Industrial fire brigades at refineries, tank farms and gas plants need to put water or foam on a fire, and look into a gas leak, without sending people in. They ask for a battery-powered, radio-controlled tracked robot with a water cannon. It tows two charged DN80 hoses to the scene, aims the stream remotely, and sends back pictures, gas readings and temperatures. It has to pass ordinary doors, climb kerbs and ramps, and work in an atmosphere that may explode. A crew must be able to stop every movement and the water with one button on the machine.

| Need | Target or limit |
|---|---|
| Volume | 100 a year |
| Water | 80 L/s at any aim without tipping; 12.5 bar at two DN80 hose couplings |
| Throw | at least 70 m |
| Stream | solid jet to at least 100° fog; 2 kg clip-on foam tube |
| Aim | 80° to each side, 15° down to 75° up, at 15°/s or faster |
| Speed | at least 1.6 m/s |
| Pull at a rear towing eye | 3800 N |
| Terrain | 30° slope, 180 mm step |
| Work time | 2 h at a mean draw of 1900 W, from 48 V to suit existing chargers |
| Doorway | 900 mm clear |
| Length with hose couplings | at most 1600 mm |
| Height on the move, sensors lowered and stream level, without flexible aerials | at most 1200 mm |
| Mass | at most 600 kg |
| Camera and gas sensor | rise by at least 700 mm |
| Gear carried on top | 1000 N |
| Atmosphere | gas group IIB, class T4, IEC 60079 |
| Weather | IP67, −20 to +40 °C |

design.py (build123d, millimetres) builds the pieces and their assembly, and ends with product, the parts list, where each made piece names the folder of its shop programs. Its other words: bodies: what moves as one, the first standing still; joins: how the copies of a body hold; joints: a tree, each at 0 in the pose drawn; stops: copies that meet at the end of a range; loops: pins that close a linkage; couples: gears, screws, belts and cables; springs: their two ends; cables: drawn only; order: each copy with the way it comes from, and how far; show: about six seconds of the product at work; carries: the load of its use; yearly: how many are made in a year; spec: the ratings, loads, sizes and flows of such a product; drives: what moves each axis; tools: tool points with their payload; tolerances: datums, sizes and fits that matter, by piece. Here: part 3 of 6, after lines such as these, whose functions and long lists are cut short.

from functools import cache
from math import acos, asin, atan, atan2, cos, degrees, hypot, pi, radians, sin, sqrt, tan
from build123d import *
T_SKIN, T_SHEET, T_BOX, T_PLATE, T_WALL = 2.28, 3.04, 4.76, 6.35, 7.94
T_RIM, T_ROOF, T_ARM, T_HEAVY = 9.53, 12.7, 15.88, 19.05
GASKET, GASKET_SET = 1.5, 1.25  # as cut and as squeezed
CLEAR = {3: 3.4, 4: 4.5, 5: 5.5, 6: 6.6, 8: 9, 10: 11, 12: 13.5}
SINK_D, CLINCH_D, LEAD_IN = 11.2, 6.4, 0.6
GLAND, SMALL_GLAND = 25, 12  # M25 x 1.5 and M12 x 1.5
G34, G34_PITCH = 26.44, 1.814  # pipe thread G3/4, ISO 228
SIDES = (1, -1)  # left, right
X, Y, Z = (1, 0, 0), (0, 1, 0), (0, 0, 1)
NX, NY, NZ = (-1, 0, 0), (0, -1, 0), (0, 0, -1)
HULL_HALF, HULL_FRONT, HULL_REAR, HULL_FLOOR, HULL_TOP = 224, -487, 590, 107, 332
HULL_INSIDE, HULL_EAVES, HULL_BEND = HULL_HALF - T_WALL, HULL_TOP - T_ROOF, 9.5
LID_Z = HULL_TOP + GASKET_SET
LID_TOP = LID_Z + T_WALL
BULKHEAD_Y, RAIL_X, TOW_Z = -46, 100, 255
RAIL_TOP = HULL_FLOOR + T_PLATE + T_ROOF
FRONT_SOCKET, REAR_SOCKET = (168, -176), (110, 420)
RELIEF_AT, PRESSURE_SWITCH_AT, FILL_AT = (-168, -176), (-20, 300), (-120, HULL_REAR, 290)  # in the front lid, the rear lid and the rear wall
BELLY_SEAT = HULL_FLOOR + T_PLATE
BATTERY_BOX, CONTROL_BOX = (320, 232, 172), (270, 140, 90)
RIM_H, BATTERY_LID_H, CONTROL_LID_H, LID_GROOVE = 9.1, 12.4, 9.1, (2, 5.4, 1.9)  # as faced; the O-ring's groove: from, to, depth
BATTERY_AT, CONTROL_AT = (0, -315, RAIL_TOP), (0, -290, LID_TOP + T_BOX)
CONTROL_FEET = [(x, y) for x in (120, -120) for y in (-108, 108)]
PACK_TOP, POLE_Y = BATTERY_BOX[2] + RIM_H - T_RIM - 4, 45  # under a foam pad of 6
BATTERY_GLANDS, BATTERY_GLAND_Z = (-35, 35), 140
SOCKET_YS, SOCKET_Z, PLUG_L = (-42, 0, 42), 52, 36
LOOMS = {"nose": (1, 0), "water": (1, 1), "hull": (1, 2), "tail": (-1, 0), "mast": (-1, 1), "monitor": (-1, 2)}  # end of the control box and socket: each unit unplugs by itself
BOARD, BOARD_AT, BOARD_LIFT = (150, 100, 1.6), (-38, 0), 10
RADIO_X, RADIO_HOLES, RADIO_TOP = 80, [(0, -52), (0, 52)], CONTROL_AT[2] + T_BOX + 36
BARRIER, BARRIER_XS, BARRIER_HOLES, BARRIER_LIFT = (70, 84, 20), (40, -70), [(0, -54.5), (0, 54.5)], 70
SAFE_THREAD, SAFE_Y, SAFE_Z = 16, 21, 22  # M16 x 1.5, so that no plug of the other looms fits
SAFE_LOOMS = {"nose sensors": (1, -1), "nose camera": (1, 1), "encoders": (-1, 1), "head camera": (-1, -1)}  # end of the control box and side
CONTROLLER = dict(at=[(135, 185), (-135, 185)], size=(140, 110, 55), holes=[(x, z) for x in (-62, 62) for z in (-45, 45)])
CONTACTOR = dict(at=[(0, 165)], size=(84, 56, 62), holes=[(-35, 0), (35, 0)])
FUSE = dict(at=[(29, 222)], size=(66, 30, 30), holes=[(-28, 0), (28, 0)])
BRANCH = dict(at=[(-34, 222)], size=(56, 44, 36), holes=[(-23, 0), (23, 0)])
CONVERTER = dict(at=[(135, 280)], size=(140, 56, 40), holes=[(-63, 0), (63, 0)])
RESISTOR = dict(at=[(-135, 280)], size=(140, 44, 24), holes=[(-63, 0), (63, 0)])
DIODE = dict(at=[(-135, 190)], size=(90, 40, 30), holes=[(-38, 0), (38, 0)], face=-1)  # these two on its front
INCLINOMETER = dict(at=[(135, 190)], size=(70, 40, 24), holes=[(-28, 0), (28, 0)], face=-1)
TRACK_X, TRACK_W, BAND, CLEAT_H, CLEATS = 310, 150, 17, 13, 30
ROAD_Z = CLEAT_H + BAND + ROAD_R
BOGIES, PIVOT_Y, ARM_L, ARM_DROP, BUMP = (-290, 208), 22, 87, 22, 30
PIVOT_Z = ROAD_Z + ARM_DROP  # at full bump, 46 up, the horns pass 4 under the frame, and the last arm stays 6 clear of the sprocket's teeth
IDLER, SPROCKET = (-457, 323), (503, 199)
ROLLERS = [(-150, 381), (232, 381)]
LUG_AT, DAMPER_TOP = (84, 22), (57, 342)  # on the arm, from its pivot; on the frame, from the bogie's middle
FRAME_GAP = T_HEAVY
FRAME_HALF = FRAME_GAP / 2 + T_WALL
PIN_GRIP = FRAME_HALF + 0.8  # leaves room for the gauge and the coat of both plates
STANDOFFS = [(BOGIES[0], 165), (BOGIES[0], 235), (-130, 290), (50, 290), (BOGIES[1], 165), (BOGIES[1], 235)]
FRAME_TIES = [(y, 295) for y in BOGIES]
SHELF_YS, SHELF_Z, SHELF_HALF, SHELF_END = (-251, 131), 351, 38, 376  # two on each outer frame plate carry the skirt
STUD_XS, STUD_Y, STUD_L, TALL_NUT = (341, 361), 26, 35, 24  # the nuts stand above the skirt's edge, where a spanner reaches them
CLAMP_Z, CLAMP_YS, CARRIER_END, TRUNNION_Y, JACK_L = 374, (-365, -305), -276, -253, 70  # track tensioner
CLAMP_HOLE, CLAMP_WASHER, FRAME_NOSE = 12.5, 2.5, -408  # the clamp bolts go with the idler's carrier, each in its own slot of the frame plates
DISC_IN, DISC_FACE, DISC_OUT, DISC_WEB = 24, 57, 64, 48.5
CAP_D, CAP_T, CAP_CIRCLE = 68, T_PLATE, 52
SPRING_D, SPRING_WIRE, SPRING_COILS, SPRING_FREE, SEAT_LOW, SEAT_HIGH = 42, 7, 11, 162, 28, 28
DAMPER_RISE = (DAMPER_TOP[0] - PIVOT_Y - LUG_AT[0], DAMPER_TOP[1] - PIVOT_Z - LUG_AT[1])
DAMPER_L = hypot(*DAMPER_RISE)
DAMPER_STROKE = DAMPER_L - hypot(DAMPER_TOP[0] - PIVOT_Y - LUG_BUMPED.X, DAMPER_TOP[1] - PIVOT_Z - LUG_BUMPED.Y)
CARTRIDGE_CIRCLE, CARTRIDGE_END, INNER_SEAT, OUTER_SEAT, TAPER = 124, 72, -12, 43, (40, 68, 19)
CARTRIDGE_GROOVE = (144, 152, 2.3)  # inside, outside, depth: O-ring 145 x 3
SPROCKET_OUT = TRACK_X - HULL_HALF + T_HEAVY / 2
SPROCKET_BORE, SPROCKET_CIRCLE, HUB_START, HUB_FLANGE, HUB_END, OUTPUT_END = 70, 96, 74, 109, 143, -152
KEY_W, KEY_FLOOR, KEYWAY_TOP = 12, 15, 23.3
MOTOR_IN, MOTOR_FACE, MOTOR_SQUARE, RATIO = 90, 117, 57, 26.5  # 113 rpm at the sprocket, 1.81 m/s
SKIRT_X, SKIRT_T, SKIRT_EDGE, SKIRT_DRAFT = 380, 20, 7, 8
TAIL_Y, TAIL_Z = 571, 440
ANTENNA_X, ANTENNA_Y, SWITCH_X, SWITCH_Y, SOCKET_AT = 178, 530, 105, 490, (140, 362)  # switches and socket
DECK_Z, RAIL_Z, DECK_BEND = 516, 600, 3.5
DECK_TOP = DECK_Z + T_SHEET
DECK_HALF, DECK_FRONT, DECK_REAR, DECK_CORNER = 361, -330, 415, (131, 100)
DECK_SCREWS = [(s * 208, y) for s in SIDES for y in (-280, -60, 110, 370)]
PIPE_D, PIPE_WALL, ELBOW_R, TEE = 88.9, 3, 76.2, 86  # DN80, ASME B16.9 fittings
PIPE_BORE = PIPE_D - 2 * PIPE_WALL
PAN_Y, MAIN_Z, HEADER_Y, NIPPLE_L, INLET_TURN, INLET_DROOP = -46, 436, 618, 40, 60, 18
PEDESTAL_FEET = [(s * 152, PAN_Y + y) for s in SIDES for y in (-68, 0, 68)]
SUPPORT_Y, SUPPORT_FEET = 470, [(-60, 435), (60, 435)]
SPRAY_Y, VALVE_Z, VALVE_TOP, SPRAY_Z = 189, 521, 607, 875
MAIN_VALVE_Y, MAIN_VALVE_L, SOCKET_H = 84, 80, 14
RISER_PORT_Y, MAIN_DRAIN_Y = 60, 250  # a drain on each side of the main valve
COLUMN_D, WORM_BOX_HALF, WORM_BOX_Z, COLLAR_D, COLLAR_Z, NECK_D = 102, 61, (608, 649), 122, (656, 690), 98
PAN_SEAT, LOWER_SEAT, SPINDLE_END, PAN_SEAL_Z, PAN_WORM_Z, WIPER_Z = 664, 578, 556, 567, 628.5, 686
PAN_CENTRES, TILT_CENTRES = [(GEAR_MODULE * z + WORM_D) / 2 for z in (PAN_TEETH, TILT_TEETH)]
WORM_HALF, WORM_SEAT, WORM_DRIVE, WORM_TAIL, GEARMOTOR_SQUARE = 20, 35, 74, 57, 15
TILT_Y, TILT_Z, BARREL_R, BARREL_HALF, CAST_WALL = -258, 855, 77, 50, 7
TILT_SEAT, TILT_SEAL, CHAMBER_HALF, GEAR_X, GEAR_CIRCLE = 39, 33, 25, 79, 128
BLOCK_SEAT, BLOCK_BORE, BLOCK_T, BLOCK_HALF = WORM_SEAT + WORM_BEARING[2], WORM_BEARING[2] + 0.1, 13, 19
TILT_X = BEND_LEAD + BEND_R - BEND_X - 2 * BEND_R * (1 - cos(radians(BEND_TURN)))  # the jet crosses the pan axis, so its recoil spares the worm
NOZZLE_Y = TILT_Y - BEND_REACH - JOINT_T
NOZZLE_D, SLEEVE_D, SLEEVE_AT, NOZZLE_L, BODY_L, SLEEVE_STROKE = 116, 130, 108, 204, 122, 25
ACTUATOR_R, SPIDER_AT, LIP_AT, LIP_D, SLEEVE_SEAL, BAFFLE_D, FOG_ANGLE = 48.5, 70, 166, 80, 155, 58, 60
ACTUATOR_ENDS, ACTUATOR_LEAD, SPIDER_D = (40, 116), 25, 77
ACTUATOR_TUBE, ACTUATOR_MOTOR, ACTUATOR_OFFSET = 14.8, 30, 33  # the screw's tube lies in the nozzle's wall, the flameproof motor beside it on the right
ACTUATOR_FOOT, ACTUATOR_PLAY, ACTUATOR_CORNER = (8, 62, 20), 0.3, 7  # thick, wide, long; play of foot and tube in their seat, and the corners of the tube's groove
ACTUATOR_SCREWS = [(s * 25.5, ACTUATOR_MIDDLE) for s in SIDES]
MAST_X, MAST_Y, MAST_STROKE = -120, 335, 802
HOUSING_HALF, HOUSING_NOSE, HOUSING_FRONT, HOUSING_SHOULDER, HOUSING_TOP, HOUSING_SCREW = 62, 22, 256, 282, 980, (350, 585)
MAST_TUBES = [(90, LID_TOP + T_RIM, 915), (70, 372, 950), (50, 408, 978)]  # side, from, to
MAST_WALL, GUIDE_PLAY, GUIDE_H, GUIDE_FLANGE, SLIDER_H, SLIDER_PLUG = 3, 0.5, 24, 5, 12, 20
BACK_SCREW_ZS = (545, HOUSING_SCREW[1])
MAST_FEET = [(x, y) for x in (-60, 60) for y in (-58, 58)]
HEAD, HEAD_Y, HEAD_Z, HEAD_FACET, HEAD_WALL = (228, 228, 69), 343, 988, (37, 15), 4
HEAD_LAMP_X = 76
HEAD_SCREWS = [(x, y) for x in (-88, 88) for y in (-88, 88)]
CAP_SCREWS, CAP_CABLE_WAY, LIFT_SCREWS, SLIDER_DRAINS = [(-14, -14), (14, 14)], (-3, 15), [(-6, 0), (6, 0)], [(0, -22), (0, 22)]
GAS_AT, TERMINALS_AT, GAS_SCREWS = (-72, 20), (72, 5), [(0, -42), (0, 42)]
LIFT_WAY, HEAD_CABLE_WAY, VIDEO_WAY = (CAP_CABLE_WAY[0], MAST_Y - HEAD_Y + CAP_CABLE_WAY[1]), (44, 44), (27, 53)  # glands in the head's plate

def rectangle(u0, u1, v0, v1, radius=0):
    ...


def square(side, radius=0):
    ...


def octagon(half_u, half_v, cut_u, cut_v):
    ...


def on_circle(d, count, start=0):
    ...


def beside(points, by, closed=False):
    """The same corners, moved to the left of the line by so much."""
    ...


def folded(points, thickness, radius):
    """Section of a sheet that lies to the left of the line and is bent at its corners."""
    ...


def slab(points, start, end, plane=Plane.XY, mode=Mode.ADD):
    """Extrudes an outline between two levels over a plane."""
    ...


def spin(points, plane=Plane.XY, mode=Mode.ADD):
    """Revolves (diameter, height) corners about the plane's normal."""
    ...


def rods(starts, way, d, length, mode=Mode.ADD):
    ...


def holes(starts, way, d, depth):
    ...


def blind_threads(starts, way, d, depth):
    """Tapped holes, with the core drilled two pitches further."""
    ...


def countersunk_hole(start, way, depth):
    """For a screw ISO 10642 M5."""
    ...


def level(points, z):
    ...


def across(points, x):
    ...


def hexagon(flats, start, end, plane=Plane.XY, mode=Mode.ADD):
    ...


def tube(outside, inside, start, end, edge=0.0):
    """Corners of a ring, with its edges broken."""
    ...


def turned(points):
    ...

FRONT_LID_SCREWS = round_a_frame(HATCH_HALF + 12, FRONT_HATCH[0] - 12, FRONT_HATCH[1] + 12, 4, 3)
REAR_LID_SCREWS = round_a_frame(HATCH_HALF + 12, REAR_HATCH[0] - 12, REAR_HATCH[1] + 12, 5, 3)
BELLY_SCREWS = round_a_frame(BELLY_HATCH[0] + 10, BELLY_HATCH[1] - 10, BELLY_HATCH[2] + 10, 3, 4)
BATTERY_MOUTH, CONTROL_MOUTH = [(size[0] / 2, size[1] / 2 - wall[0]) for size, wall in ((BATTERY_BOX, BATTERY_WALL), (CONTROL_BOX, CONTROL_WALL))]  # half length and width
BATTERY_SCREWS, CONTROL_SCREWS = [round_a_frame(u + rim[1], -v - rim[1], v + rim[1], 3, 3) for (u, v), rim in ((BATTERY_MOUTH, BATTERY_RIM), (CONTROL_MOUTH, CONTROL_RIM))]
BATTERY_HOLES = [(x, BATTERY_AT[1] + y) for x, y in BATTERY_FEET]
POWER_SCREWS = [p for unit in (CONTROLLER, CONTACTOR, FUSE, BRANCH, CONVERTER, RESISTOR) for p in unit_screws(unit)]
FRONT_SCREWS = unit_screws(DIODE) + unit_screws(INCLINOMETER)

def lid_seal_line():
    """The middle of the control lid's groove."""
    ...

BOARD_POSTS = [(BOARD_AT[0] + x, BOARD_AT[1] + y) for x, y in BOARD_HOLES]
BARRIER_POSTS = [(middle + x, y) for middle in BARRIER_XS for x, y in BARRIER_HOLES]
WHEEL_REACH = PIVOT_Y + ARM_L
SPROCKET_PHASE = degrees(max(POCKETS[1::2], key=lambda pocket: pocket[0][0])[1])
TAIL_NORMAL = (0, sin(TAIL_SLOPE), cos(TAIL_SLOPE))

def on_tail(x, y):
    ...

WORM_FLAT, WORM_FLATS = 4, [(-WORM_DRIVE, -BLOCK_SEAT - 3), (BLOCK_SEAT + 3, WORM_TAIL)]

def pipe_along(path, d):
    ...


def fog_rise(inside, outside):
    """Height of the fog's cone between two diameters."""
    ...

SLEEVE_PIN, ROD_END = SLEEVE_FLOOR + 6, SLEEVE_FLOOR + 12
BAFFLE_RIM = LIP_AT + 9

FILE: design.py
BAFFLE_LINE = [(0, SPIDER_AT - 27), (8, SPIDER_AT - 27), (10, SPIDER_AT - 26), (10, SPIDER_AT), (18, SPIDER_AT), (18, BAFFLE_RIM - fog_rise(18, BAFFLE_D)), (BAFFLE_D, BAFFLE_RIM), (BAFFLE_D, BAFFLE_RIM + 2),
               (46, NOZZLE_L - 8)]
BAFFLE_HEX = (30, NOZZLE_L - 8, NOZZLE_L + 6)


def make_baffle():
    with BuildPart() as piece:
        spin(BAFFLE_LINE + [(0, BAFFLE_HEX[1])])
        hexagon(*BAFFLE_HEX)
    return piece.part


# ---- Mast, about the axis of its tubes

def guide_screws(side, z):
    return [((s * side / 2, 0, z), (-s, 0, 0)) for s in SIDES]


def mast_tube(k):
    side, start, end = MAST_TUBES[k]
    with BuildPart() as piece:
        slab(square(side, 4), 0, end - start)
        slab(square(side - 2 * MAST_WALL, 1), 0, end - start, mode=Mode.SUBTRACT)
        for z in [end - start - 12] + [10] * (k > 0):
            for at, way in guide_screws(side, z):
                holes([at], way, 3, MAST_WALL)  # M3: the screws' ends stand in plain holes of guide, slider and cap
    return piece.part


def make_fixed_tube():
    return mast_tube(0)


def make_middle_tube():
    return mast_tube(1)


def make_inner_tube():
    return mast_tube(2)


def plug(k):
    """Milled to suit the batch of tube."""
    return MAST_TUBES[k][0] - 2 * MAST_WALL - 0.2


def mast_guide(k):
    with BuildPart() as piece:
        slab(square(MAST_TUBES[k][0], 4), 0, GUIDE_FLANGE)
        slab(square(plug(k), 2), -GUIDE_H, 0)
        slab(square(MAST_TUBES[k + 1][0] + GUIDE_PLAY, 4.1), -GUIDE_H, GUIDE_FLANGE, mode=Mode.SUBTRACT)
        holes([(-plug(k) / 2, 0, -12)], X, CLEAR[3], plug(k))
    return piece.part


def make_lower_guide():
    return mast_guide(0)


def make_upper_guide():
    return mast_guide(1)


def mast_slider(k, bore, drains=()):
    with BuildPart() as piece:
        slab(square(plug(k - 1) + 0.2 - GUIDE_PLAY, 3), -SLIDER_H, 0)
        slab(square(plug(k), 2), 0, SLIDER_PLUG)
        holes([(0, 0, SLIDER_PLUG)], NZ, bore, SLIDER_PLUG + SLIDER_H)
        for at in level(drains, SLIDER_PLUG):
            holes([at], NZ, 8, SLIDER_PLUG + SLIDER_H)
        for at, way in guide_screws(plug(k), 10):
            holes([at], way, CLEAR[3], 5.5)
    return piece.part


def make_middle_slider():
    return mast_slider(1, 24, SLIDER_DRAINS)  # M24 x 1.5


def make_inner_slider():
    return mast_slider(2, 30)


MAST_CAP_H = HEAD_Z - T_BOX - MAST_TUBES[2][2]


def make_mast_cap():
    with BuildPart() as piece:
        slab(square(MAST_TUBES[2][0], 4), 0, MAST_CAP_H)
        slab(square(plug(2), 2), -SLIDER_PLUG, 0)
        holes([(0, 0, MAST_CAP_H)], NZ, CLEAR[8], MAST_CAP_H + SLIDER_PLUG)
        holes([(0, 0, MAST_CAP_H)], NZ, 15, 9)
        holes([(*CAP_CABLE_WAY, MAST_CAP_H)], NZ, 6, MAST_CAP_H + SLIDER_PLUG)
        holes([(*CAP_CABLE_WAY, MAST_CAP_H)], NZ, 13, 4)  # room for the gland's thread
        blind_threads(level(CAP_SCREWS, MAST_CAP_H), NZ, 6, 13)
        for at, way in guide_screws(plug(2), -12):
            holes([at], way, CLEAR[3], 5.5)
    return piece.part


def make_mast_foot():
    with BuildPart() as piece:
        slab(square(144, 10), 0, T_RIM)
        holes(level(MAST_FEET, 0), Z, CLEAR[8], T_RIM)
        for start in level(LIFT_SCREWS, 0):
            countersunk_hole(start, Z, T_RIM)
        for s in SIDES:  # the water that runs down the tubes leaves here
            slab(rectangle(-6, 6, s * 26, s * 80, 5), 0, T_RIM, mode=Mode.SUBTRACT)
    return piece.part


RAIL_BACK = DECK_REAR - T_SHEET
PLINTH_GAP, HOUSING_BEND = 0.4, 4
PLINTH_HALF = HOUSING_HALF + PLINTH_GAP + T_SHEET


def mast_shell(out, thickness, end, top, screw_hole):
    """A sheet folded round the front of the mast, so far outside the housing's face."""
    half = [(HOUSING_NOSE, HOUSING_FRONT), (HOUSING_HALF, HOUSING_SHOULDER), (HOUSING_HALF, end)]
    with BuildPart() as piece:
        slab(folded(beside([(-x, y) for x, y in half[::-1]] + half, -out), thickness, HOUSING_BEND), DECK_TOP, top)
        for s in SIDES:
            holes([(s * (HOUSING_HALF + out), *HOUSING_SCREW)], (-s, 0, 0), screw_hole, thickness)
    return piece.part


def make_mast_plinth():
    return mast_shell(PLINTH_GAP + T_SHEET, T_SHEET, RAIL_BACK - DECK_BEND, RAIL_Z, CLEAR[5])


def make_mast_housing():
    return mast_shell(0, T_SKIN, RAIL_BACK - T_BOX, HOUSING_TOP, CLINCH_D)


def make_housing_back():
    with BuildPart() as piece:
        slab(rectangle(-HOUSING_HALF, HOUSING_HALF, DECK_TOP + DECK_BEND + 1, HOUSING_TOP), 0, T_BOX, Plane.XZ)
        holes([(0, 0, z) for z in BACK_SCREW_ZS], NY, 5, T_BOX)
    return piece.part


@cache
def head_form():
    (wide, long, high), (run, drop) = HEAD, HEAD_FACET
    with BuildPart() as form:
        slab(rectangle(-wide / 2, wide / 2, -long / 2, long / 2), 0, high)
        for sx, sy in ((1, 1), (1, -1), (-1, 1), (-1, -1)):  # a facet on each corner, above and below
            for z, sz in ((high - drop, 1), (drop, -1)):
                split(bisect_by=Plane((sx * wide / 2, sy * long / 2, z), z_dir=(sx * drop, sy * drop, sz * run)), keep=Keep.BOTTOM)
    return form.part


HEAD_WINDOW = (0, -HEAD[1] / 2, HEAD[2] / 2)
HEAD_LAMP = (HEAD_LAMP_X, -HEAD[1] / 2, HEAD[2] / 2)


def head_room():
    with BuildPart() as room:
        slab([(*p, 6) for p in octagon(HEAD[0] / 2 - HEAD_WALL, HEAD[1] / 2 - HEAD_WALL, 54, 54)], -1, HEAD[2] - HEAD_WALL)
        fillet(room.faces().sort_by(Axis.Z)[-1].edges(), 2)
    return room.part


def make_head():
    with BuildPart() as piece:
        add(head_form())
        add(head_room(), mode=Mode.SUBTRACT)
        holes([HEAD_WINDOW], Y, 48.5, HEAD_WALL)
        holes([HEAD_LAMP], Y, 24, 14)
        holes([HEAD_LAMP], Y, 22.5, 42)
        blind_threads(level(HEAD_SCREWS, 0), Z, 5, 11)
    return piece.part


HEAD_PLATE_SCREWS = [(x, y + MAST_Y - HEAD_Y) for x, y in CAP_SCREWS]

def head_floor(thickness, plate_screw, unit_screw, gland_hole, lift_gland):
    with BuildPart() as piece:
        slab(octagon(HEAD[0] / 2 - 1, HEAD[1] / 2 - 1, 38, 38), 0, thickness)
        holes(level(HEAD_SCREWS, 0), Z, CLEAR[5], thickness)
        holes(level(HEAD_PLATE_SCREWS, 0), Z, plate_screw, thickness)
        holes([(u + x, v + y, 0) for u, v in (GAS_AT, TERMINALS_AT) for x, y in GAS_SCREWS], Z, unit_screw, thickness)
        holes([(GAS_AT[0] - 8, GAS_AT[1] + y, 0) for y in (-16, 16)], Z, 16, thickness)  # the gas module breathes here through its flame arrestors
        holes(level([HEAD_CABLE_WAY, VIDEO_WAY], 0), Z, gland_hole, thickness)
        holes(level([LIFT_WAY], 0), Z, lift_gland, thickness)
    return piece.part


def make_head_plate():
    return head_floor(T_BOX, CLEAR[6], 4, SMALL_GLAND, SMALL_GLAND)


def make_head_gasket():  # seals the head's rim, and the gas module round its breathing holes
    return head_floor(GASKET, 11, CLEAR[4], SMALL_GLAND + 1, 18)


def make_lens_hood():  # with a male M48 x 1 that takes the camera
    return turned([(40, -14), (46.6, -14), (48, -13.3), (48, 0), (72, 0), (84, 13), (84, 16), (54, 16), (54, 4), (40, 4)])


# ---- Standard parts and bought units: these have their outer sizes and mounting, but no balls, teeth or windings

@cache
def cap_screw(d, length):  # ISO 4762
    head, key = {3: (5.5, 2.5), 4: (7, 3), 5: (8.5, 4), 6: (10, 5), 8: (13, 6), 10: (16, 8), 12: (18, 10)}[d]
    with BuildPart() as piece:
        spin([(0, -length), (d, -length), (d, 0), (head, 0), (head, 0.9 * d), (0.9 * head, d), (0, d)])
        hexagon(key, 0.45 * d, d, mode=Mode.SUBTRACT)
    return piece.part


@cache
def button_screw(d, length):  # ISO 7380
    head, high, key = {3: (5.7, 1.65, 2), 4: (7.6, 2.2, 2.5), 5: (9.5, 2.75, 3), 6: (10.5, 3.3, 4), 8: (14, 4.4, 5)}[d]
    with BuildPart() as piece:
        spin([(0, -length), (d, -length), (d, 0), (head, 0), (head, 0.15 * high), (0.8 * head, 0.65 * high), (0.46 * head, high), (0, high)])
        hexagon(key, 0.4 * high, high, mode=Mode.SUBTRACT)
    return piece.part


def countersunk_screw(d, length):  # ISO 10642
    with BuildPart() as piece:
        spin([(0, -length), (d, -length), (d, -0.62 * d), (2.24 * d, 0), (0, 0)])
        hexagon(0.6 * d, -0.4 * d, 0, mode=Mode.SUBTRACT)
    return piece.part


def set_screw(d, length):  # ISO 4026
    with BuildPart() as piece:
        rods([(0, 0, 0)], NZ, d, length)
        hexagon(d / 2, -0.5 * d, 0, mode=Mode.SUBTRACT)
    return piece.part


def hexagon_bolt(d, length, flats, high):  # ISO 4017
    with BuildPart() as piece:
        hexagon(flats, 0, high)
        rods([(0, 0, 0)], NZ, d, length)
    return piece.part


def nut(d, flats, high, collar=0):  # with a collar: ISO 7040
    with BuildPart() as piece:
        hexagon(flats, 0, high)
        if collar:
            rods([(0, 0, high)], Z, 0.94 * flats, collar)
        holes([(0, 0, 0)], Z, d, high + collar)
    return piece.part


def dome_nut():  # DIN 1587 M12
    with BuildPart() as piece:
        hexagon(18, 0, 9.6)
        spin([(0, 9.6), (17.1, 9.6), (17.1, 24, 8.2), (0, 24)])
        holes([(0, 0, 0)], Z, 12, 14.4)
    return piece.part


def e_clip():  # DIN 6799 8
    with BuildPart() as piece:
        spin(tube(16, 8, 0, 1))
        slab([(0, -3.3), (9, -3.9), (9, 3.9), (0, 3.3)], 0, 1, mode=Mode.SUBTRACT)
    return piece.part


def circlip():  # DIN 471 75
    with BuildPart() as piece:
        spin(tube(85, 72, 0, 2.5))
        slab(rectangle(30, 50, -5, 5), 0, 2.5, mode=Mode.SUBTRACT)
        holes([(38, s * 9, 0) for s in SIDES], Z, 3, 2.5)
    return piece.part


def parallel_key(middle, length):  # DIN 6885 A 12 x 8
    with BuildPart() as piece:
        with BuildSketch(Plane((KEY_FLOOR, 0, middle), x_dir=Z, z_dir=X)):
            SlotOverall(length, KEY_W)
        extrude(amount=8)
    return piece.part


def bearing_ring(size, outer):
    bore, outside, width = size
    middle = bore + 0.32 * (outside - bore)
    return turned(tube(outside, middle + 0.6, 0, width) if outer else tube(middle, bore, 0, width))


def o_ring(bore, cord):
    with BuildPart() as piece:
        Torus((bore + cord) / 2, cord / 2)
    return piece.part


def lid_o_ring():
    return pipe_along(lid_seal_line(), 2.5)


def damper_rod():
    with BuildPart() as piece:
        slab([(-11, -11, 10.5), (11, -11, 10.5), (11, SEAT_LOW - 4), (-11, SEAT_LOW - 4)], -FRAME_HALF, FRAME_HALF, Plane.YZ)
        slab(rectangle(-12, 12, -12, SEAT_LOW - 4), -T_ARM / 2 - 0.3, T_ARM / 2 + 0.3, Plane.YZ, Mode.SUBTRACT)
        spin([(0, SEAT_LOW - 4), (42, SEAT_LOW - 4), (42, SEAT_LOW), (27, SEAT_LOW), (27, SEAT_LOW + 5), (12, SEAT_LOW + 5), (12, 115), (0, 115)])
        holes([(-FRAME_HALF, 0, 0)], X, 10.05, 2 * FRAME_HALF)
    return piece.part


def spring_nut():  # ISO 2982 KM 5
    with BuildPart() as piece:
        spin([(25, 0), (38, 0), (38, 5), (32, 7), (25, 7)])
        with BuildSketch():
            with PolarLocations(19, 4):
                Rectangle(4, 5)
        extrude(amount=7, mode=Mode.SUBTRACT)
    return piece.part


def damper_body():
    seat = DAMPER_L - SEAT_HIGH
    with BuildPart() as piece:
        slab([(-11, seat), (11, seat), (11, DAMPER_L + 11, 10.5), (-11, DAMPER_L + 11, 10.5)], -9.3, 9.3, Plane.YZ)
        rods([(0, 0, seat)], Z, 22, 50, Mode.INTERSECT)
        spin([(12.1, 78), (24.6, 78), (24.6, seat - 15), (25, seat - 15), (25, seat + 9), (0, seat + 9), (0, 115 + DAMPER_STROKE), (12.1, 115 + DAMPER_STROKE)])
        holes([(-10, 0, DAMPER_L)], X, 10.05, 20)
    return piece.part


REDUCER_INPUT = Plane((-MOTOR_FACE, 0, -MOTOR_IN), x_dir=Z, z_dir=NX)
MOTOR_SCREWS = [(x, y) for x in (-MOTOR_SQUARE, MOTOR_SQUARE) for y in (-MOTOR_SQUARE, MOTOR_SQUARE)]


def reducer_case():
    with BuildPart() as piece:
        spin([(0, -150), (140, -150), (152, -140), (152, -T_WALL), (0, -T_WALL)])
        slab(square(116, 16), -MOTOR_FACE, 0, REDUCER_INPUT)
        slab(square(136, 10), -14, 0, REDUCER_INPUT)
        spin([(0, -151), (60.2, -151), (60.2, -125), (134, -125), (134, -60), (60.2, -60), (60.2, INNER_SEAT - 1), (90, INNER_SEAT - 1), (90, 0), (0, 0)], mode=Mode.SUBTRACT)
        spin([(0, 0), (80, 0), (80, -4), (36.2, -4), (36.2, -19.9), (52.2, -19.9), (52.2, -35.1), (36.2, -35.1), (36.2, -60), (0, -60)], REDUCER_INPUT, Mode.SUBTRACT)
        holes(level(on_circle(CARTRIDGE_CIRCLE, 6), -T_WALL), NZ, 10, 20)
        holes([REDUCER_INPUT.from_local_coords(p) for p in MOTOR_SCREWS], X, 8, 14)
    return piece.part


def reducer_output():
    with BuildPart() as piece:
        spin([(40, OUTPUT_END), (60, OUTPUT_END), (60, -120), (128, -120), (128, -108), (76, -104), (60, -104), (60, INNER_SEAT - 3), (48, INNER_SEAT - 3), (48, INNER_SEAT), (40, INNER_SEAT)])
        slab(rectangle(0, KEYWAY_TOP, -KEY_W / 2, KEY_W / 2), OUTPUT_END, INNER_SEAT, mode=Mode.SUBTRACT)
    return piece.part


def reducer_input():
    with BuildPart() as piece:
        spin([(22, -5), (36, -5), (36, -20), (52, -20), (52, -35), (36, -35), (36, -50), (31, -52), (27, -78), (0, -78), (0, -42), (22, -42)])
        slab(rectangle(8.5, 12, -8, 8), -42, -5)  # the flat that the motor's shaft drives
    return piece.part


MOTOR_L = 262


def motor_stator():
    with BuildPart() as piece:
        slab(square(136, 10), 0, 12)
        spin([(0, -3.5), (79.95, -3.5), (79.95, 12), (122, 12), (122, 205), (112, 205), (112, MOTOR_L - 6), (100, MOTOR_L), (0, MOTOR_L)])
        with BuildSketch(Plane.XY.offset(30)):  # cooling ribs
            with PolarLocations(62, 12, 0):
                Rectangle(8, 4)
        extrude(amount=170)
        slab(rectangle(-30, 30, 50, 88, 4), 130, 195)  # terminal box
        spin([(0, -4), (25.1, -4), (25.1, 35), (81, 35), (81, 185), (25.1, 185), (25.1, 212), (90, 212), (90, 228), (25.1, 228), (25.1, 250), (0, 250)], mode=Mode.SUBTRACT)
        holes(level(MOTOR_SCREWS, 0), Z, CLEAR[8], 12)
    return piece.part


def motor_rotor():
    with BuildPart() as piece:
        spin([(0, -40), (22, -40), (22, -3), (25, -3), (25, 36), (80, 36), (80, 184), (25, 184), (25, 216), (86, 216), (86, 224), (25, 224), (25, 248), (0, 248)])  # with its brake disc
        slab(rectangle(-8, 8, -12, -8.5), -40, -4, mode=Mode.SUBTRACT)
    return piece.part


def power_unit(unit):
    wide, high, deep = unit["size"]
    inside = min(abs(x) for x, _ in unit["holes"]) - 7
    with BuildPart() as piece:
        slab(rectangle(-wide / 2, wide / 2, -high / 2, high / 2, 3), 0, 4)
        slab(rectangle(-inside, inside, -high / 2, high / 2, 3), 4, deep)
        holes(level(unit["holes"], 0), Z, CLEAR[5], 4)
    return piece.part


def battery_pack():
    """Its poles stand in a recess, open from above, where the cables' lugs are bolted on; two straps lift it."""
    (long, wide), pole = [half - 3 for half in BATTERY_MOUTH], BATTERY_GLAND_Z - T_RIM
    with BuildPart() as piece:
        slab(rectangle(-long, long, -wide, wide, 8), 6, PACK_TOP)
        for x in (-140, 0, 140):
            slab(rectangle(x - 12, x + 12, -85, 85), 0, 6)
        slab(rectangle(-70, 70, POLE_Y - 22, wide), pole - 18, PACK_TOP, mode=Mode.SUBTRACT)
        rods([(x, POLE_Y, pole - 18) for x in (*BATTERY_GLANDS, 0)], Z, 16, 26)  # the middle one is the socket of the enable loop
        for s in SIDES:
            slab(rectangle(s * 112, s * 148, -55, 55, 6), PACK_TOP - 22, PACK_TOP, mode=Mode.SUBTRACT)
            slab(rectangle(s * 120, s * 140, -55, 55), PACK_TOP - 4, PACK_TOP - 1)
    return piece.part


def foam_pad(long, wide, thick):
    with BuildPart() as piece:
        Box(long, wide, thick, align=(Align.CENTER, Align.CENTER, Align.MIN))
    return piece.part


def radio():
    with BuildPart() as piece:
        slab(rectangle(-32, 32, -58, 58, 3), 0, 4)
        slab(rectangle(-32, 32, -45, 45, 3), 4, 36)
        holes(level(RADIO_HOLES, 0), Z, CLEAR[4], 4)
    return piece.part


def barrier():
    """The intrinsically safe terminals are on its +x face, all others on its -x face."""
    (long, wide, high), ear = BARRIER, BARRIER_HOLES[1][1] + 6
    with BuildPart() as piece:
        slab(rectangle(-10, 10, -ear, ear, 3), 0, 4)
        slab(rectangle(-long / 2, long / 2, -wide / 2, wide / 2, 3), 0, high)
        holes(level(BARRIER_HOLES, 0), Z, CLEAR[4], 4)
        for foot in level(BARRIER_HOLES, 0):  # these cups locate it on its spacers
            spin(tube(11, 7.5, -2, 0), Plane(foot))
    return piece.part


def spacer(d, flats, high, stud):
    with BuildPart() as piece:
        hexagon(flats, 0, high)
        rods([(0, 0, 0)], NZ, d, stud)
        holes([(0, 0, high)], NZ, d, 7)
    return piece.part


def gland(thread, flats, bore, high, length):
    with BuildPart() as piece:
        hexagon(flats, 0, 0.3 * high)
        spin([(0, -length), (thread, -length), (thread, 0.3 * high), (flats - 1, 0.3 * high), (flats - 1, 0.8 * high), (0.75 * flats, high), (0, high)])
        holes([(0, 0, -length)], Z, bore, length + high)
    return piece.part


def socket(thread, flats):
    with BuildPart() as piece:
        hexagon(flats, 0, 7)
        spin([(0, -9), (thread, -9), (thread, 7), (thread - 1, 7), (thread - 1, 20), (0, 20)])
    return piece.part


def loom_plug(ring, d):
    return turned([(ring, 8), (d, 8), (d, 24), (d - 3, 25), (d - 3, PLUG_L - 2), (ring, PLUG_L), (0, PLUG_L), (0, 20), (ring, 20)])


def towing_eye():  # DIN 580 M20
    with BuildPart() as piece:
        spin([(0, -30), (20, -30), (20, 0), (40, 0), (40, 8), (24, 16), (0, 16)])
        with Locations((0, 0, 40)):
            Torus(28, 8, rotation=(90, 0, 0))
    return piece.part


def elbow(radius, angle, bore=PIPE_BORE):
    with BuildPart() as piece:
        with BuildSketch():
            Circle(PIPE_D / 2)
            Circle(bore / 2, mode=Mode.SUBTRACT)
        revolve(axis=Axis((radius, 0, 0), Y), revolution_arc=angle)
    return piece.part


def inlet_elbow():
    with BuildPart() as piece:
        add(elbow(ELBOW_R, INLET_TURN))
        hexagon(13, PIPE_D / 2 - 1.5, PIPE_D / 2 + 6, Plane((ELBOW_R * (1 - cos(radians(40))), 0, ELBOW_R * sin(radians(40))), z_dir=(-cos(radians(40)), 0, sin(radians(40)))))
    return piece.part


def pipe_tee():
    with BuildPart() as piece:
        for d, mode in ((PIPE_D, Mode.ADD), (PIPE_BORE, Mode.SUBTRACT)):
            rods([(-TEE, 0, 0)], X, d + 0.4, 2 * TEE, mode)
            rods([(0, 0, 0)], NY, d, TEE, mode)
    return piece.part


def check_valve():
    with BuildPart() as piece:
        spin(tube(87, 76, 40, 86))
        rods([(-40, 0, 80)], X, 6, 80)
        with BuildSketch(Plane.XZ):
            with Locations((0, 80)):
                Circle(36)
            with Locations((0, 100)):
                Rectangle(80, 40, mode=Mode.SUBTRACT)
        extrude(amount=2, both=True)
    return piece.part


VALVE_STEM = Plane((0, 0, MAIN_VALVE_L / 2), x_dir=Z, z_dir=Y)


def main_valve_body():
    middle = MAIN_VALVE_L / 2
    with BuildPart() as piece:
        spin([(0, 0), (PIPE_D, 0), (PIPE_D, middle - 20), (135, middle - 20), (135, middle + 20), (PIPE_D, middle + 20), (PIPE_D, MAIN_VALVE_L), (0, MAIN_VALVE_L)])
        spin(tube(36, 0, 0, 90), VALVE_STEM)
        slab(square(80, 12), 90, 190, VALVE_STEM)  # the actuator
        holes([(0, 0, 0)], Z, PIPE_BORE, MAIN_VALVE_L)
        spin(tube(14.1, 0, -56, 131), VALVE_STEM, Mode.SUBTRACT)
    return piece.part


def main_valve_disc():
    with BuildPart() as piece:
        with Locations(VALVE_STEM.origin):
            Sphere(PIPE_BORE / 2 - 0.02)
        slab(square(PIPE_D), MAIN_VALVE_L / 2 - 4, MAIN_VALVE_L / 2 + 4, mode=Mode.INTERSECT)
        spin(tube(14, 0, -55, 130), VALVE_STEM)
    return piece.part


def screw_in_unit(thread, length, flats, d, high):
    """A male thread, a hexagon, and the unit's body on it."""
    with BuildPart() as piece:
        rods([(0, 0, 0)], NZ, thread, length)
        hexagon(flats, 0, 8)
        spin([(0, 8), (d, 8), (d, high - 2), (d - 4, high), (0, high)])
    return piece.part


def hose_coupling():
    with BuildPart() as piece:
        spin([(90, 16), (118, 16), (120, 17), (120, 32), (118, 32), (118, 34), (120, 34), (120, 88), (114, 94), (92, 94), (92, 100), (86, 100), (86, 116), (82, 120), (70, 120), (76, 86), (87.2, 86), (87.2, 41), (90, 41)])
        holes(level(on_circle(108, 8), 16), Z, 5, 5)
    return piece.part


def spray_valve():
    high = VALVE_TOP - VALVE_Z
    with BuildPart() as piece:
        hexagon(32, 0, 23)
        hexagon(32, high - 23, high)
        rods([(0, 0, 0)], Z, 31, high)
        spin([(0, 5), (24, 5), (24, 17), (44, 17), (44, 42), (38, 44), (38, 50), (44, 52), (44, 72), (32, 74), (32, 84), (0, 84)], Plane((0, 0, high / 2), z_dir=X))
        spin([(0, 0), (G34, 0), (G34, 15), (16, 15), (16, high - 15), (G34, high - 15), (G34, high), (0, high)], mode=Mode.SUBTRACT)
    return piece.part


def gearmotor_case():
    with BuildPart() as piece:
        slab(square(38, 3), -28, 0)
        slab(rectangle(-30, -15, -13, 13), -27, -1)
        spin([(0, 26), (36, 26), (36, 96), (30, 102), (0, 102)], Plane((0, 0, -19), z_dir=NX))
        holes([(0, 0, 0)], NZ, 18.1, 28)
        holes([(0, 0, -7.9)], NZ, 28.2, 8.2)
        corners = [(x, y) for x in (-GEARMOTOR_SQUARE, GEARMOTOR_SQUARE) for y in (-GEARMOTOR_SQUARE, GEARMOTOR_SQUARE)]
        holes(level(corners, 0), NZ, CLEAR[4], 28)
        holes(level(corners, -28), Z, 7.5, 6)
    return piece.part


def gearmotor_output():
    with BuildPart() as piece:
        spin([(10, -28), (18, -28), (18, -16), (28, -16), (28, -8), (18, -8), (18, -0.5), (10, -0.5)])
        slab(rectangle(WORM_FLAT + 0.02, 6, -4, 4), -28, -0.5)
    return piece.part


def star_knob():
    under, top = 29, 35
    with BuildPart() as piece:
        spin([(0, 0), (14, 0), (14, under), (47, under), (48, under + 0.5), (48, top - 1.5), (45, top), (0, top)])
        holes(level(on_circle(50, 8), under), Z, 12, top - under)
        holes([(0, 0, 0)], Z, 10, 8)
        slab(rectangle(WORM_FLAT + 0.02, 6, -3.5, 3.5), 0, 8)
        holes([(0, 0, 0)], Z, CLEAR[4], top)
        holes([(0, 0, 26)], Z, 8, top)
    return piece.part


def actuator_case():
    (start, end), (thick, wide, long) = ACTUATOR_ENDS, ACTUATOR_FOOT
    motor = Plane((-ACTUATOR_OFFSET, 0, 0))
    with BuildPart() as piece:
        slab(rectangle(-thick, 0, -wide / 2, wide / 2), start, start + long)
        slab(rectangle(-ACTUATOR_OFFSET, -thick, -12, 12), start, start + long)  # the gears from motor to screw
        spin(tube(ACTUATOR_TUBE, 0, start, end))
        spin([(0, start), (ACTUATOR_MOTOR, start), (ACTUATOR_MOTOR, end, 3), (0, end)], motor)
        hexagon(15, ACTUATOR_LEAD, start, motor)  # its gland
        holes([(0, 0, end)], NZ, 8.1, 2 * SLEEVE_STROKE)
        holes(across(ACTUATOR_SCREWS, 0), NX, CLEAR[4], thick)
    return piece.part


def actuator_rod():
    with BuildPart() as piece:
        spin(tube(8, 0, 66 + SLEEVE_STROKE, ROD_END))
        holes([(-4, 0, SLEEVE_PIN)], X, 4.05, 8)
    return piece.part


LIFT_FOOT, LIFT_SLEEVE, LIFT_TOP = MAST_TUBES[0][1], MAST_TUBES[1][1] - SLIDER_H, MAST_TUBES[2][2] - SLIDER_PLUG


def lift_spindle():
    with BuildPart() as piece:
        spin([(0, LIFT_FOOT), (22, LIFT_FOOT), (22, LIFT_SLEEVE), (14, LIFT_SLEEVE), (14, 870), (0, 870)])
        holes(level(LIFT_SCREWS, LIFT_FOOT), Z, 5, 8)
    return piece.part


def lift_sleeve():
    top = LIFT_SLEEVE + SLIDER_H + SLIDER_PLUG
    return turned([(14.1, LIFT_SLEEVE), (24, LIFT_SLEEVE), (24, top), (28, top), (28, 880), (14.1, 880)])


def lift_motor():
    return turned([(28.1, 434), (38, 434), (38, LIFT_TOP), (8, LIFT_TOP), (8, LIFT_TOP - 16), (0, LIFT_TOP - 16), (0, 880), (28.1, 880)])


def lamp(d, high):
    return turned([(0, -32), (22, -32), (22, -13), (24, -13), (24, 0), (d, 0), (d, high - 1), (d - 5, high), (0, high + 0.8)])


def nose_camera():
    return turned([(0, -45), (22, -45), (22, -13), (24, -13), (24, 0), (41, 0), (41, 4), (33, 4), (33, 13, 8), (0, 15)])


def sensor_port(thread, flats, high):
    with BuildPart() as piece:
        hexagon(flats, 0, high)
        spin([(0, -35), (thread - 2, -35), (thread - 2, -12), (thread, -12), (thread, 0), (0, 0)])
    return piece.part


def head_camera():
    return turned([(0, -85), (50, -85), (50, -30), (55, -26), (55, -HEAD_WALL), (48, -HEAD_WALL), (48, -16), (0, -16)])


def head_unit(half, high):
    with BuildPart() as piece:
        slab(rectangle(-half, half, -48, 48, 4), 0, 4)
        slab(rectangle(-half, half, -35, 35, 4), 4, high)
        holes(level(GAS_SCREWS, 0), Z, CLEAR[4], 4)
    return piece.part


def antenna():
    with BuildPart() as piece:
        spin([(0, -14), (16, -14), (16, 0), (30, 0), (30, 8), (22, 22), (0, 24)], Plane((0, 0, 0), z_dir=TAIL_NORMAL))
        spin([(0, 12), (20, 12), (20, 52), (4.5, 92), (4, 384), (9, 388), (9, 430), (3.5, 434), (2.5, 830), (0, 830)], Plane((0, 8, 0)))
    return piece.part


def panel_unit(head, high, stem):
    return turned([(0, -45), (20, -45), (20, -14), (22, -14), (22, 0), (30, 0), (30, 8), (stem, 8), (stem, high - 12), (head, high - 12), (head, high - 3), (head - 8, high), (0, high)])


# ---- Places

def at(origin, up=Z, along=None):
    """A place whose z points along up."""
    return Plane(origin, x_dir=along, z_dir=up).location


def on(place, points, z=0.0, flip=False):
    return [place * Location((p[0], p[1], z), (180 * flip, 0, 0)) for p in points]


def each(places, points=((0, 0),), z=0.0, flip=False):
    return [p for place in places for p in on(place, points, z, flip)]


def in_track(s, y, z, facing=None):
    """In the middle of a track, z pointing outward."""
    return at((s * TRACK_X, y, z), (facing or s, 0, 0), Y)


def both_faces(places):
    return [p for place in places for p in (place, place * Rotation(180, 0, 0))]


def facing_out(place, starts):
    """Screws that go in along the given ways."""
    return [place * at(p, -Vector(way)) for p, way in starts]


def radial(place, d, z, start):
    return [place * at((x, y, z), (x, y, 0)) for x, y in on_circle(d, 3, start)[:2]]


HERE = Location()
STATIONS = [(s, y, d) for s in SIDES for y in BOGIES for d in (-1, 1)]  # side, bogie, the way the arm points
ARMS = [at((s * TRACK_X, y + d * PIVOT_Y, PIVOT_Z), (d, 0, 0), (0, d, 0)) for s, y, d in STATIONS]
DAMPERS = [at((s * TRACK_X, y + d * (PIVOT_Y + LUG_AT[0]), PIVOT_Z + LUG_AT[1]), (0, d * DAMPER_RISE[0], DAMPER_RISE[1]), X) for s, y, d in STATIONS]
LOW_PINS = [in_track(s, y + d * (PIVOT_Y + LUG_AT[0]), PIVOT_Z + LUG_AT[1], 1) for s, y, d in STATIONS]
TOP_PINS = [in_track(s, y + d * DAMPER_TOP[0], DAMPER_TOP[1], 1) for s, y, d in STATIONS]
CARRIERS = [in_track(s, *IDLER, 1) for s in SIDES]
WHEEL_AT = [(s, y + d * WHEEL_REACH, ROAD_Z) for s, y, d in STATIONS] + [(s, *IDLER) for s in SIDES] + [(s, *p) for s in SIDES for p in ROLLERS]
WHEELS = [in_track(*p, 1) for p in WHEEL_AT]
DISCS = both_faces(WHEELS)
PIVOTS = [in_track(s, y + d * PIVOT_Y, PIVOT_Z) for s, y, d in STATIONS]
FRAME_BOLTS = [in_track(s, *p) for s in SIDES for p in STANDOFFS]
TIES = [in_track(s, *p) for s in SIDES for p in FRAME_TIES]
SHELVES = [at((0, y, SHELF_Z), Z, (s, 0, 0)) for s in SIDES for y in SHELF_YS]
SHELF_STUDS = each(SHELVES, [(x, s * STUD_Y) for x in STUD_XS for s in SIDES], T_PLATE)
CLAMPS = [in_track(s, y, CLAMP_Z) for s in SIDES for y in CLAMP_YS]
DRIVES = [at((s * HULL_HALF, *SPROCKET), (s, 0, 0), Y) for s in SIDES]
SHAFTS = [at((s * HULL_HALF, *SPROCKET), (s, 0, 0), (0, cos(radians(SPROCKET_PHASE)), sin(radians(SPROCKET_PHASE)))) for s in SIDES]
MOTORS = [at((s * (HULL_HALF - MOTOR_IN), SPROCKET[0] - MOTOR_FACE, SPROCKET[1]), NY, X) for s in SIDES]
BATTERY, CONTROL = Location(BATTERY_AT), Location(CONTROL_AT)
HEADER = [at((s * TEE, HEADER_Y, MAIN_Z), (s, 0, 0), (0, cos(radians(INLET_DROOP)), -sin(radians(INLET_DROOP)))) for s in SIDES]
INLETS = [p * Location((ELBOW_R * (1 - cos(radians(INLET_TURN))), 0, NIPPLE_L + ELBOW_R * sin(radians(INLET_TURN))), (0, INLET_TURN, 0)) for p in HEADER]
MAIN_VALVE = at((0, MAIN_VALVE_Y, MAIN_Z), Y, Z)
PIPE_SOCKETS = [at(Vector(0, y, MAIN_Z) + Vector(out) * (PIPE_D / 2), out, Y) for y, out in ((MAIN_DRAIN_Y, NZ), (RISER_PORT_Y, NZ), (RISER_PORT_Y, X))]
PAN, TILT, MAST = Location((0, PAN_Y, 0)), Location((TILT_X, TILT_Y, TILT_Z)), Location((MAST_X, MAST_Y, 0))
TILT_AXIS = TILT * Plane.YZ.location
PAN_WHEEL, TILT_WHEEL = at((0, PAN_Y, PAN_WORM_Z), Z, Y), TILT * at((GEAR_X, 0, 0), NX, Y)
WORMS = [at((0, PAN_Y + PAN_CENTRES, PAN_WORM_Z), X, NY), TILT * at((GEAR_X, TILT_CENTRES, 0), Z, NY)]
GEARMOTORS = [WORMS[0] * Pos(0, 0, -WORM_BOX_HALF), WORMS[1] * Pos(0, 0, -WORM_SEAT - BLOCK_T)]
NOZZLE = at((0, NOZZLE_Y, TILT_Z), NY, X)
HEAD_FLOOR, HEAD_AT = Location((MAST_X, HEAD_Y, HEAD_Z)), Location((MAST_X, HEAD_Y, HEAD_Z + GASKET_SET))
HOOD_AT = HEAD_AT * at(HEAD_WINDOW, NY)
PANEL_UNITS = [at(on_tail(s * SWITCH_X, SWITCH_Y), TAIL_NORMAL) for s in SIDES] + [at((SOCKET_AT[0], TAIL_Y, SOCKET_AT[1]), Y)]
SOCKETS = [at((*p, LID_TOP)) for p in (FRONT_SOCKET, REAR_SOCKET)] + [CONTROL * at((s * (CONTROL_BOX[0] / 2 + T_RIM), SOCKET_YS[k], SOCKET_Z), (s, 0, 0)) for s, k in LOOMS.values()]
SAFE_SOCKETS = [CONTROL * at((s * (CONTROL_BOX[0] / 2 + T_RIM), side * SAFE_Y, SAFE_Z), (s, 0, 0)) for s, side in SAFE_LOOMS.values()]
BARRIERS = [CONTROL * at((x, 0, T_BOX + BARRIER_LIFT), Z, (s, 0, 0)) for s, x in zip(SIDES, BARRIER_XS)]


STUDDED = [(on(HERE, PEDESTAL_FEET, HULL_TOP), T_RIM), (on(CONTROL, CONTROL_FEET, -T_BOX), T_BOX), (on(HERE, SUPPORT_FEET, LID_TOP), T_BOX), (on(MAST, MAST_FEET, LID_TOP), T_RIM)]  # studs, and the foot that they hold
CLINCHED = on(HERE, DECK_SCREWS, DECK_Z - T_SHEET, True) + [at((MAST_X + s * (HOUSING_HALF - T_SKIN), *HOUSING_SCREW), (-s, 0, 0)) for s in SIDES]


def bulkhead_face(unit):
    """The side that a unit is on, and that face's y."""
    side = unit.get("face", 1)
    return side, BULKHEAD_Y - T_PLATE * (side < 0)


def on_bulkhead(unit):
    side, y = bulkhead_face(unit)
    return [at((x, y, z), (0, side, 0), X) for x, z in unit["at"]]


def thread(male, d, pitch, start, end):
    start, end = [(0, 0, p) if isinstance(p, (int, float)) else tuple(p) for p in (start, end)]
    return {"male": male, "d": d, "pitch": pitch, "from": start, "to": end}


PLACES = {
    "Hull belly": [HERE],
    "Belly ring": [Pos(0, 0, BELLY_SEAT)],
    "Belly gasket": [Pos(0, 0, BELLY_SEAT - GASKET_SET)],
    "Belly cover": [Pos(0, 0, BELLY_SEAT - GASKET_SET - T_BOX)],
    "Belly screw, thread lock": on(HERE, BELLY_SCREWS, BELLY_SEAT - GASKET_SET - T_BOX, True),
    "Hull side": [Pos(HULL_INSIDE, 0, 0), Pos(-HULL_HALF, 0, 0)],
    "Hull roof": [Pos(0, 0, HULL_EAVES)],
    "Bulkhead": [Pos(0, BULKHEAD_Y, 0)],
    "Battery rail": [Pos(s * RAIL_X, BATTERY_AT[1], RAIL_TOP - T_ROOF) for s in SIDES],
    "Standoff": [at((s * HULL_HALF, *p), (s, 0, 0)) for s in SIDES for p in STANDOFFS],
    "Towing boss": [at((0, HULL_REAR, TOW_Z), Y)],
    "Towing eye": [at((0, HULL_REAR + 46, TOW_Z), Y, X)],
    "Front gasket": [Pos(0, 0, HULL_TOP)],
    "Rear gasket": [Pos(0, 0, HULL_TOP)],
    "Front lid": [Pos(0, 0, LID_Z)],
    "Rear lid": [Pos(0, 0, LID_Z)],
    "Lid washer": on(HERE, FRONT_LID_SCREWS + REAR_LID_SCREWS, LID_TOP) + on(HERE, BATTERY_HOLES, HULL_FLOOR, True),
    "Lid screw, thread lock": on(HERE, FRONT_LID_SCREWS + REAR_LID_SCREWS, LID_TOP + 1),
    "Weld stud": [place for places, _ in STUDDED for place in places],
    "Stud nut": [place for places, grip in STUDDED for place in each(places, z=grip)],
    "Battery trough": [BATTERY],
    "Battery end": [BATTERY * Pos(BATTERY_BOX[0] / 2, 0, 0), BATTERY * Pos(-BATTERY_BOX[0] / 2 - T_RIM, 0, 0)],

    "Battery rim": [BATTERY * Pos(0, 0, BATTERY_BOX[2])],
    "Battery lid": [BATTERY * Pos(0, 0, BATTERY_BOX[2] + RIM_H)],
    "Battery lid screw, thread lock": on(BATTERY, BATTERY_SCREWS, BATTERY_BOX[2] + RIM_H + BATTERY_LID_H),
    "Control trough": [CONTROL],
    "Control end": [CONTROL * Pos(CONTROL_BOX[0] / 2, 0, 0), CONTROL * Pos(-CONTROL_BOX[0] / 2 - T_RIM, 0, 0)],
    "Control rim": [CONTROL * Pos(0, 0, CONTROL_BOX[2])],
    "Control lid": [CONTROL * Pos(0, 0, CONTROL_BOX[2] + RIM_H)],
    "Control lid screw, thread lock": on(CONTROL, CONTROL_SCREWS, CONTROL_BOX[2] + RIM_H + CONTROL_LID_H),
    "Battery foot screw, thread lock": on(HERE, BATTERY_HOLES, HULL_FLOOR - 1, True),
    "Control base": [CONTROL],
    "Control O-ring": [CONTROL * Pos(0, 0, CONTROL_BOX[2] + RIM_H + LID_GROOVE[2] / 2)],
    "Battery pack": [BATTERY * Pos(0, 0, T_RIM)],
    "Battery pad": [BATTERY * Pos(0, -35, T_RIM + PACK_TOP)],
    "Battery buffer": [BATTERY * at((u * (BATTERY_MOUTH[0] - 3), v * (BATTERY_MOUTH[1] - 3), 75), (u, v, 0), (v, u, 0)) for u, v in ((1, 0), (-1, 0), (0, 1), (0, -1))],
    "Cable gland": [BATTERY * at((x, BATTERY_BOX[1] / 2, BATTERY_GLAND_Z), Y) for x in BATTERY_GLANDS],
    "Loom socket": SOCKETS,
    "Loom plug": SOCKETS,
    "Sensor socket": SAFE_SOCKETS,
    "Sensor plug": SAFE_SOCKETS,
    "Fill valve": [at(FILL_AT, Y)],
    "Relief valve": on(HERE, [RELIEF_AT], LID_TOP),
    "Pressure switch": on(HERE, [PRESSURE_SWITCH_AT], LID_Z, True),
    "Control board": on(CONTROL, [BOARD_AT], T_BOX + BOARD_LIFT),
    "Board spacer": on(CONTROL, BOARD_POSTS, T_BOX),
    "Board screw, thread lock": on(CONTROL, BOARD_POSTS, T_BOX + BOARD_LIFT + BOARD[2]),
    "Radio": [CONTROL * Pos(RADIO_X, 0, T_BOX)],
    "Radio screw, thread lock": on(CONTROL * Pos(RADIO_X, 0, 0), RADIO_HOLES, T_BOX + 4),
    "Safety barrier": BARRIERS,
    "Barrier spacer": on(CONTROL, BARRIER_POSTS, T_BOX),
    "Barrier screw, thread lock": each(BARRIERS, BARRIER_HOLES, 4),
    "Motor controller": on_bulkhead(CONTROLLER),
    "Contactor": on_bulkhead(CONTACTOR),
    "Main fuse": on_bulkhead(FUSE),
    "Branch fuses": on_bulkhead(BRANCH),
    "Converter": on_bulkhead(CONVERTER),
    "Brake resistor": on_bulkhead(RESISTOR),
    "Charge diode": on_bulkhead(DIODE),
    "Inclinometer": on_bulkhead(INCLINOMETER),
    "Bulkhead screw, thread lock": [at((x, BULKHEAD_Y + 4, z), Y) for x, z in POWER_SCREWS] + [at((x, BULKHEAD_Y - T_PLATE - 4, z), NY) for x, z in FRONT_SCREWS],
    "Reducer case": DRIVES,
    "Reducer output": SHAFTS,
    "Reducer input": [p * Rotation(0, 0, -90) for p in MOTORS],
    "Motor stator": MOTORS,
    "Motor rotor": MOTORS,
    "Motor screw, thread lock": each(MOTORS, MOTOR_SCREWS, 12),
    "Cartridge": DRIVES,
    "Cartridge washer": each(DRIVES, on_circle(CARTRIDGE_CIRCLE, 6), 12),
    "Cartridge screw, thread lock": each(DRIVES, on_circle(CARTRIDGE_CIRCLE, 6), 13.5),
    "Cartridge O-ring": each(DRIVES, z=CARTRIDGE_GROOVE[2] / 2),
    "Bearing spacer": SHAFTS,
    "Drive bearing outer": [p * Pos(0, 0, z) for p in DRIVES for z in (INNER_SEAT, OUTER_SEAT)],
    "Drive bearing inner": [p * Pos(0, 0, z) for p in DRIVES for z in (INNER_SEAT, OUTER_SEAT)],
    "Shaft seal": each(DRIVES, z=OUTER_SEAT + TAPER[2] + 1.5),
    "Drive shaft": SHAFTS,
    "Key": SHAFTS,
    "Hub key": [p * Rotation(0, 0, turn) for p in SHAFTS for turn in (0, 180)],
    "Sprocket hub": SHAFTS,
    "Sprocket": each(SHAFTS, z=SPROCKET_OUT),
    "Sprocket screw, thread lock": each(SHAFTS, on_circle(SPROCKET_CIRCLE, 6, 30), HUB_FLANGE),
    "End washer": [q for p in SHAFTS for q in on(p, [(0, 0)], OUTPUT_END, True) + on(p, [(0, 0)], HUB_END)],
    "Shaft screw, thread lock": [q for p in SHAFTS for q in on(p, [(0, 0)], OUTPUT_END - T_PLATE, True) + on(p, [(0, 0)], HUB_END + T_PLATE)],
    "Track": [Pos(s * TRACK_X, 0, 0) for s in SIDES],
    "Frame plate": [Pos(s * TRACK_X + x, 0, 0) for s in SIDES for x in (FRAME_GAP / 2, -FRAME_HALF)],
    "Frame spacer": PIVOTS + FRAME_BOLTS + TIES,
    "Pivot bolt": each(PIVOTS, z=FRAME_HALF),
    "Frame bolt, thread lock": each(FRAME_BOLTS, z=FRAME_HALF),
    "Tie bolt": each(TIES, z=FRAME_HALF),
    "Frame nut": each(PIVOTS + TIES, z=-FRAME_HALF, flip=True),
    "Swing arm": ARMS,
    "Pivot bush": both_faces(ARMS),
    "Pivot seal": each(both_faces(ARMS), z=(T_ARM + FRAME_GAP) / 4),
    "Wheel hub": each(ARMS, [(ARM_L, -ARM_DROP)]) + CARRIERS,
    "Roller hub": WHEELS[10:],
    "Wheel bearing outer": each(DISCS, z=10),
    "Wheel bearing inner": each(DISCS, z=10),
    "Axle": WHEELS,
    "Road wheel": DISCS[:16],
    "Idler": DISCS[16:20],
    "Return roller": DISCS[20:],
    "Axle screw, thread lock": each(DISCS, z=DISC_WEB),
    "Hub cap": each(DISCS, z=DISC_FACE),
    "Cap screw, thread lock": each(DISCS, on_circle(CAP_CIRCLE, 4), DISC_FACE + CAP_T),
    "Damper body": DAMPERS,
    "Spring nut": each(DAMPERS, z=DAMPER_L - SEAT_HIGH),
    "Damper rod": DAMPERS,
    "Damper spring": each(DAMPERS, z=SEAT_LOW),
    "Damper pin": LOW_PINS + TOP_PINS,
    "Pin clip": each(LOW_PINS + TOP_PINS, z=-PIN_GRIP - 1.05),
    "Idler carrier": CARRIERS,
    "Clamp washer": each(CLAMPS, z=FRAME_HALF) + each(CLAMPS, z=-FRAME_HALF, flip=True),
    "Clamp bolt": each(CLAMPS, z=FRAME_HALF + CLAMP_WASHER),
    "Clamp nut": each(CLAMPS, z=-FRAME_HALF - CLAMP_WASHER, flip=True),
    "Trunnion": [in_track(s, TRUNNION_Y, CLAMP_Z) for s in SIDES],
    "Jack screw, thread lock": [at((s * TRACK_X, CARRIER_END + JACK_L, CLAMP_Z), Y, X) for s in SIDES],
    "Left skirt": [Pos(SKIRT_X, 0, 0)],
    "Right skirt": [Pos(-SKIRT_X, 0, 0)],
    "Left carrier": [Pos(SKIRT_X, 0, 0)],
    "Right carrier": [Pos(-SKIRT_X, 0, 0)],
    "Skirt shelf": SHELVES,
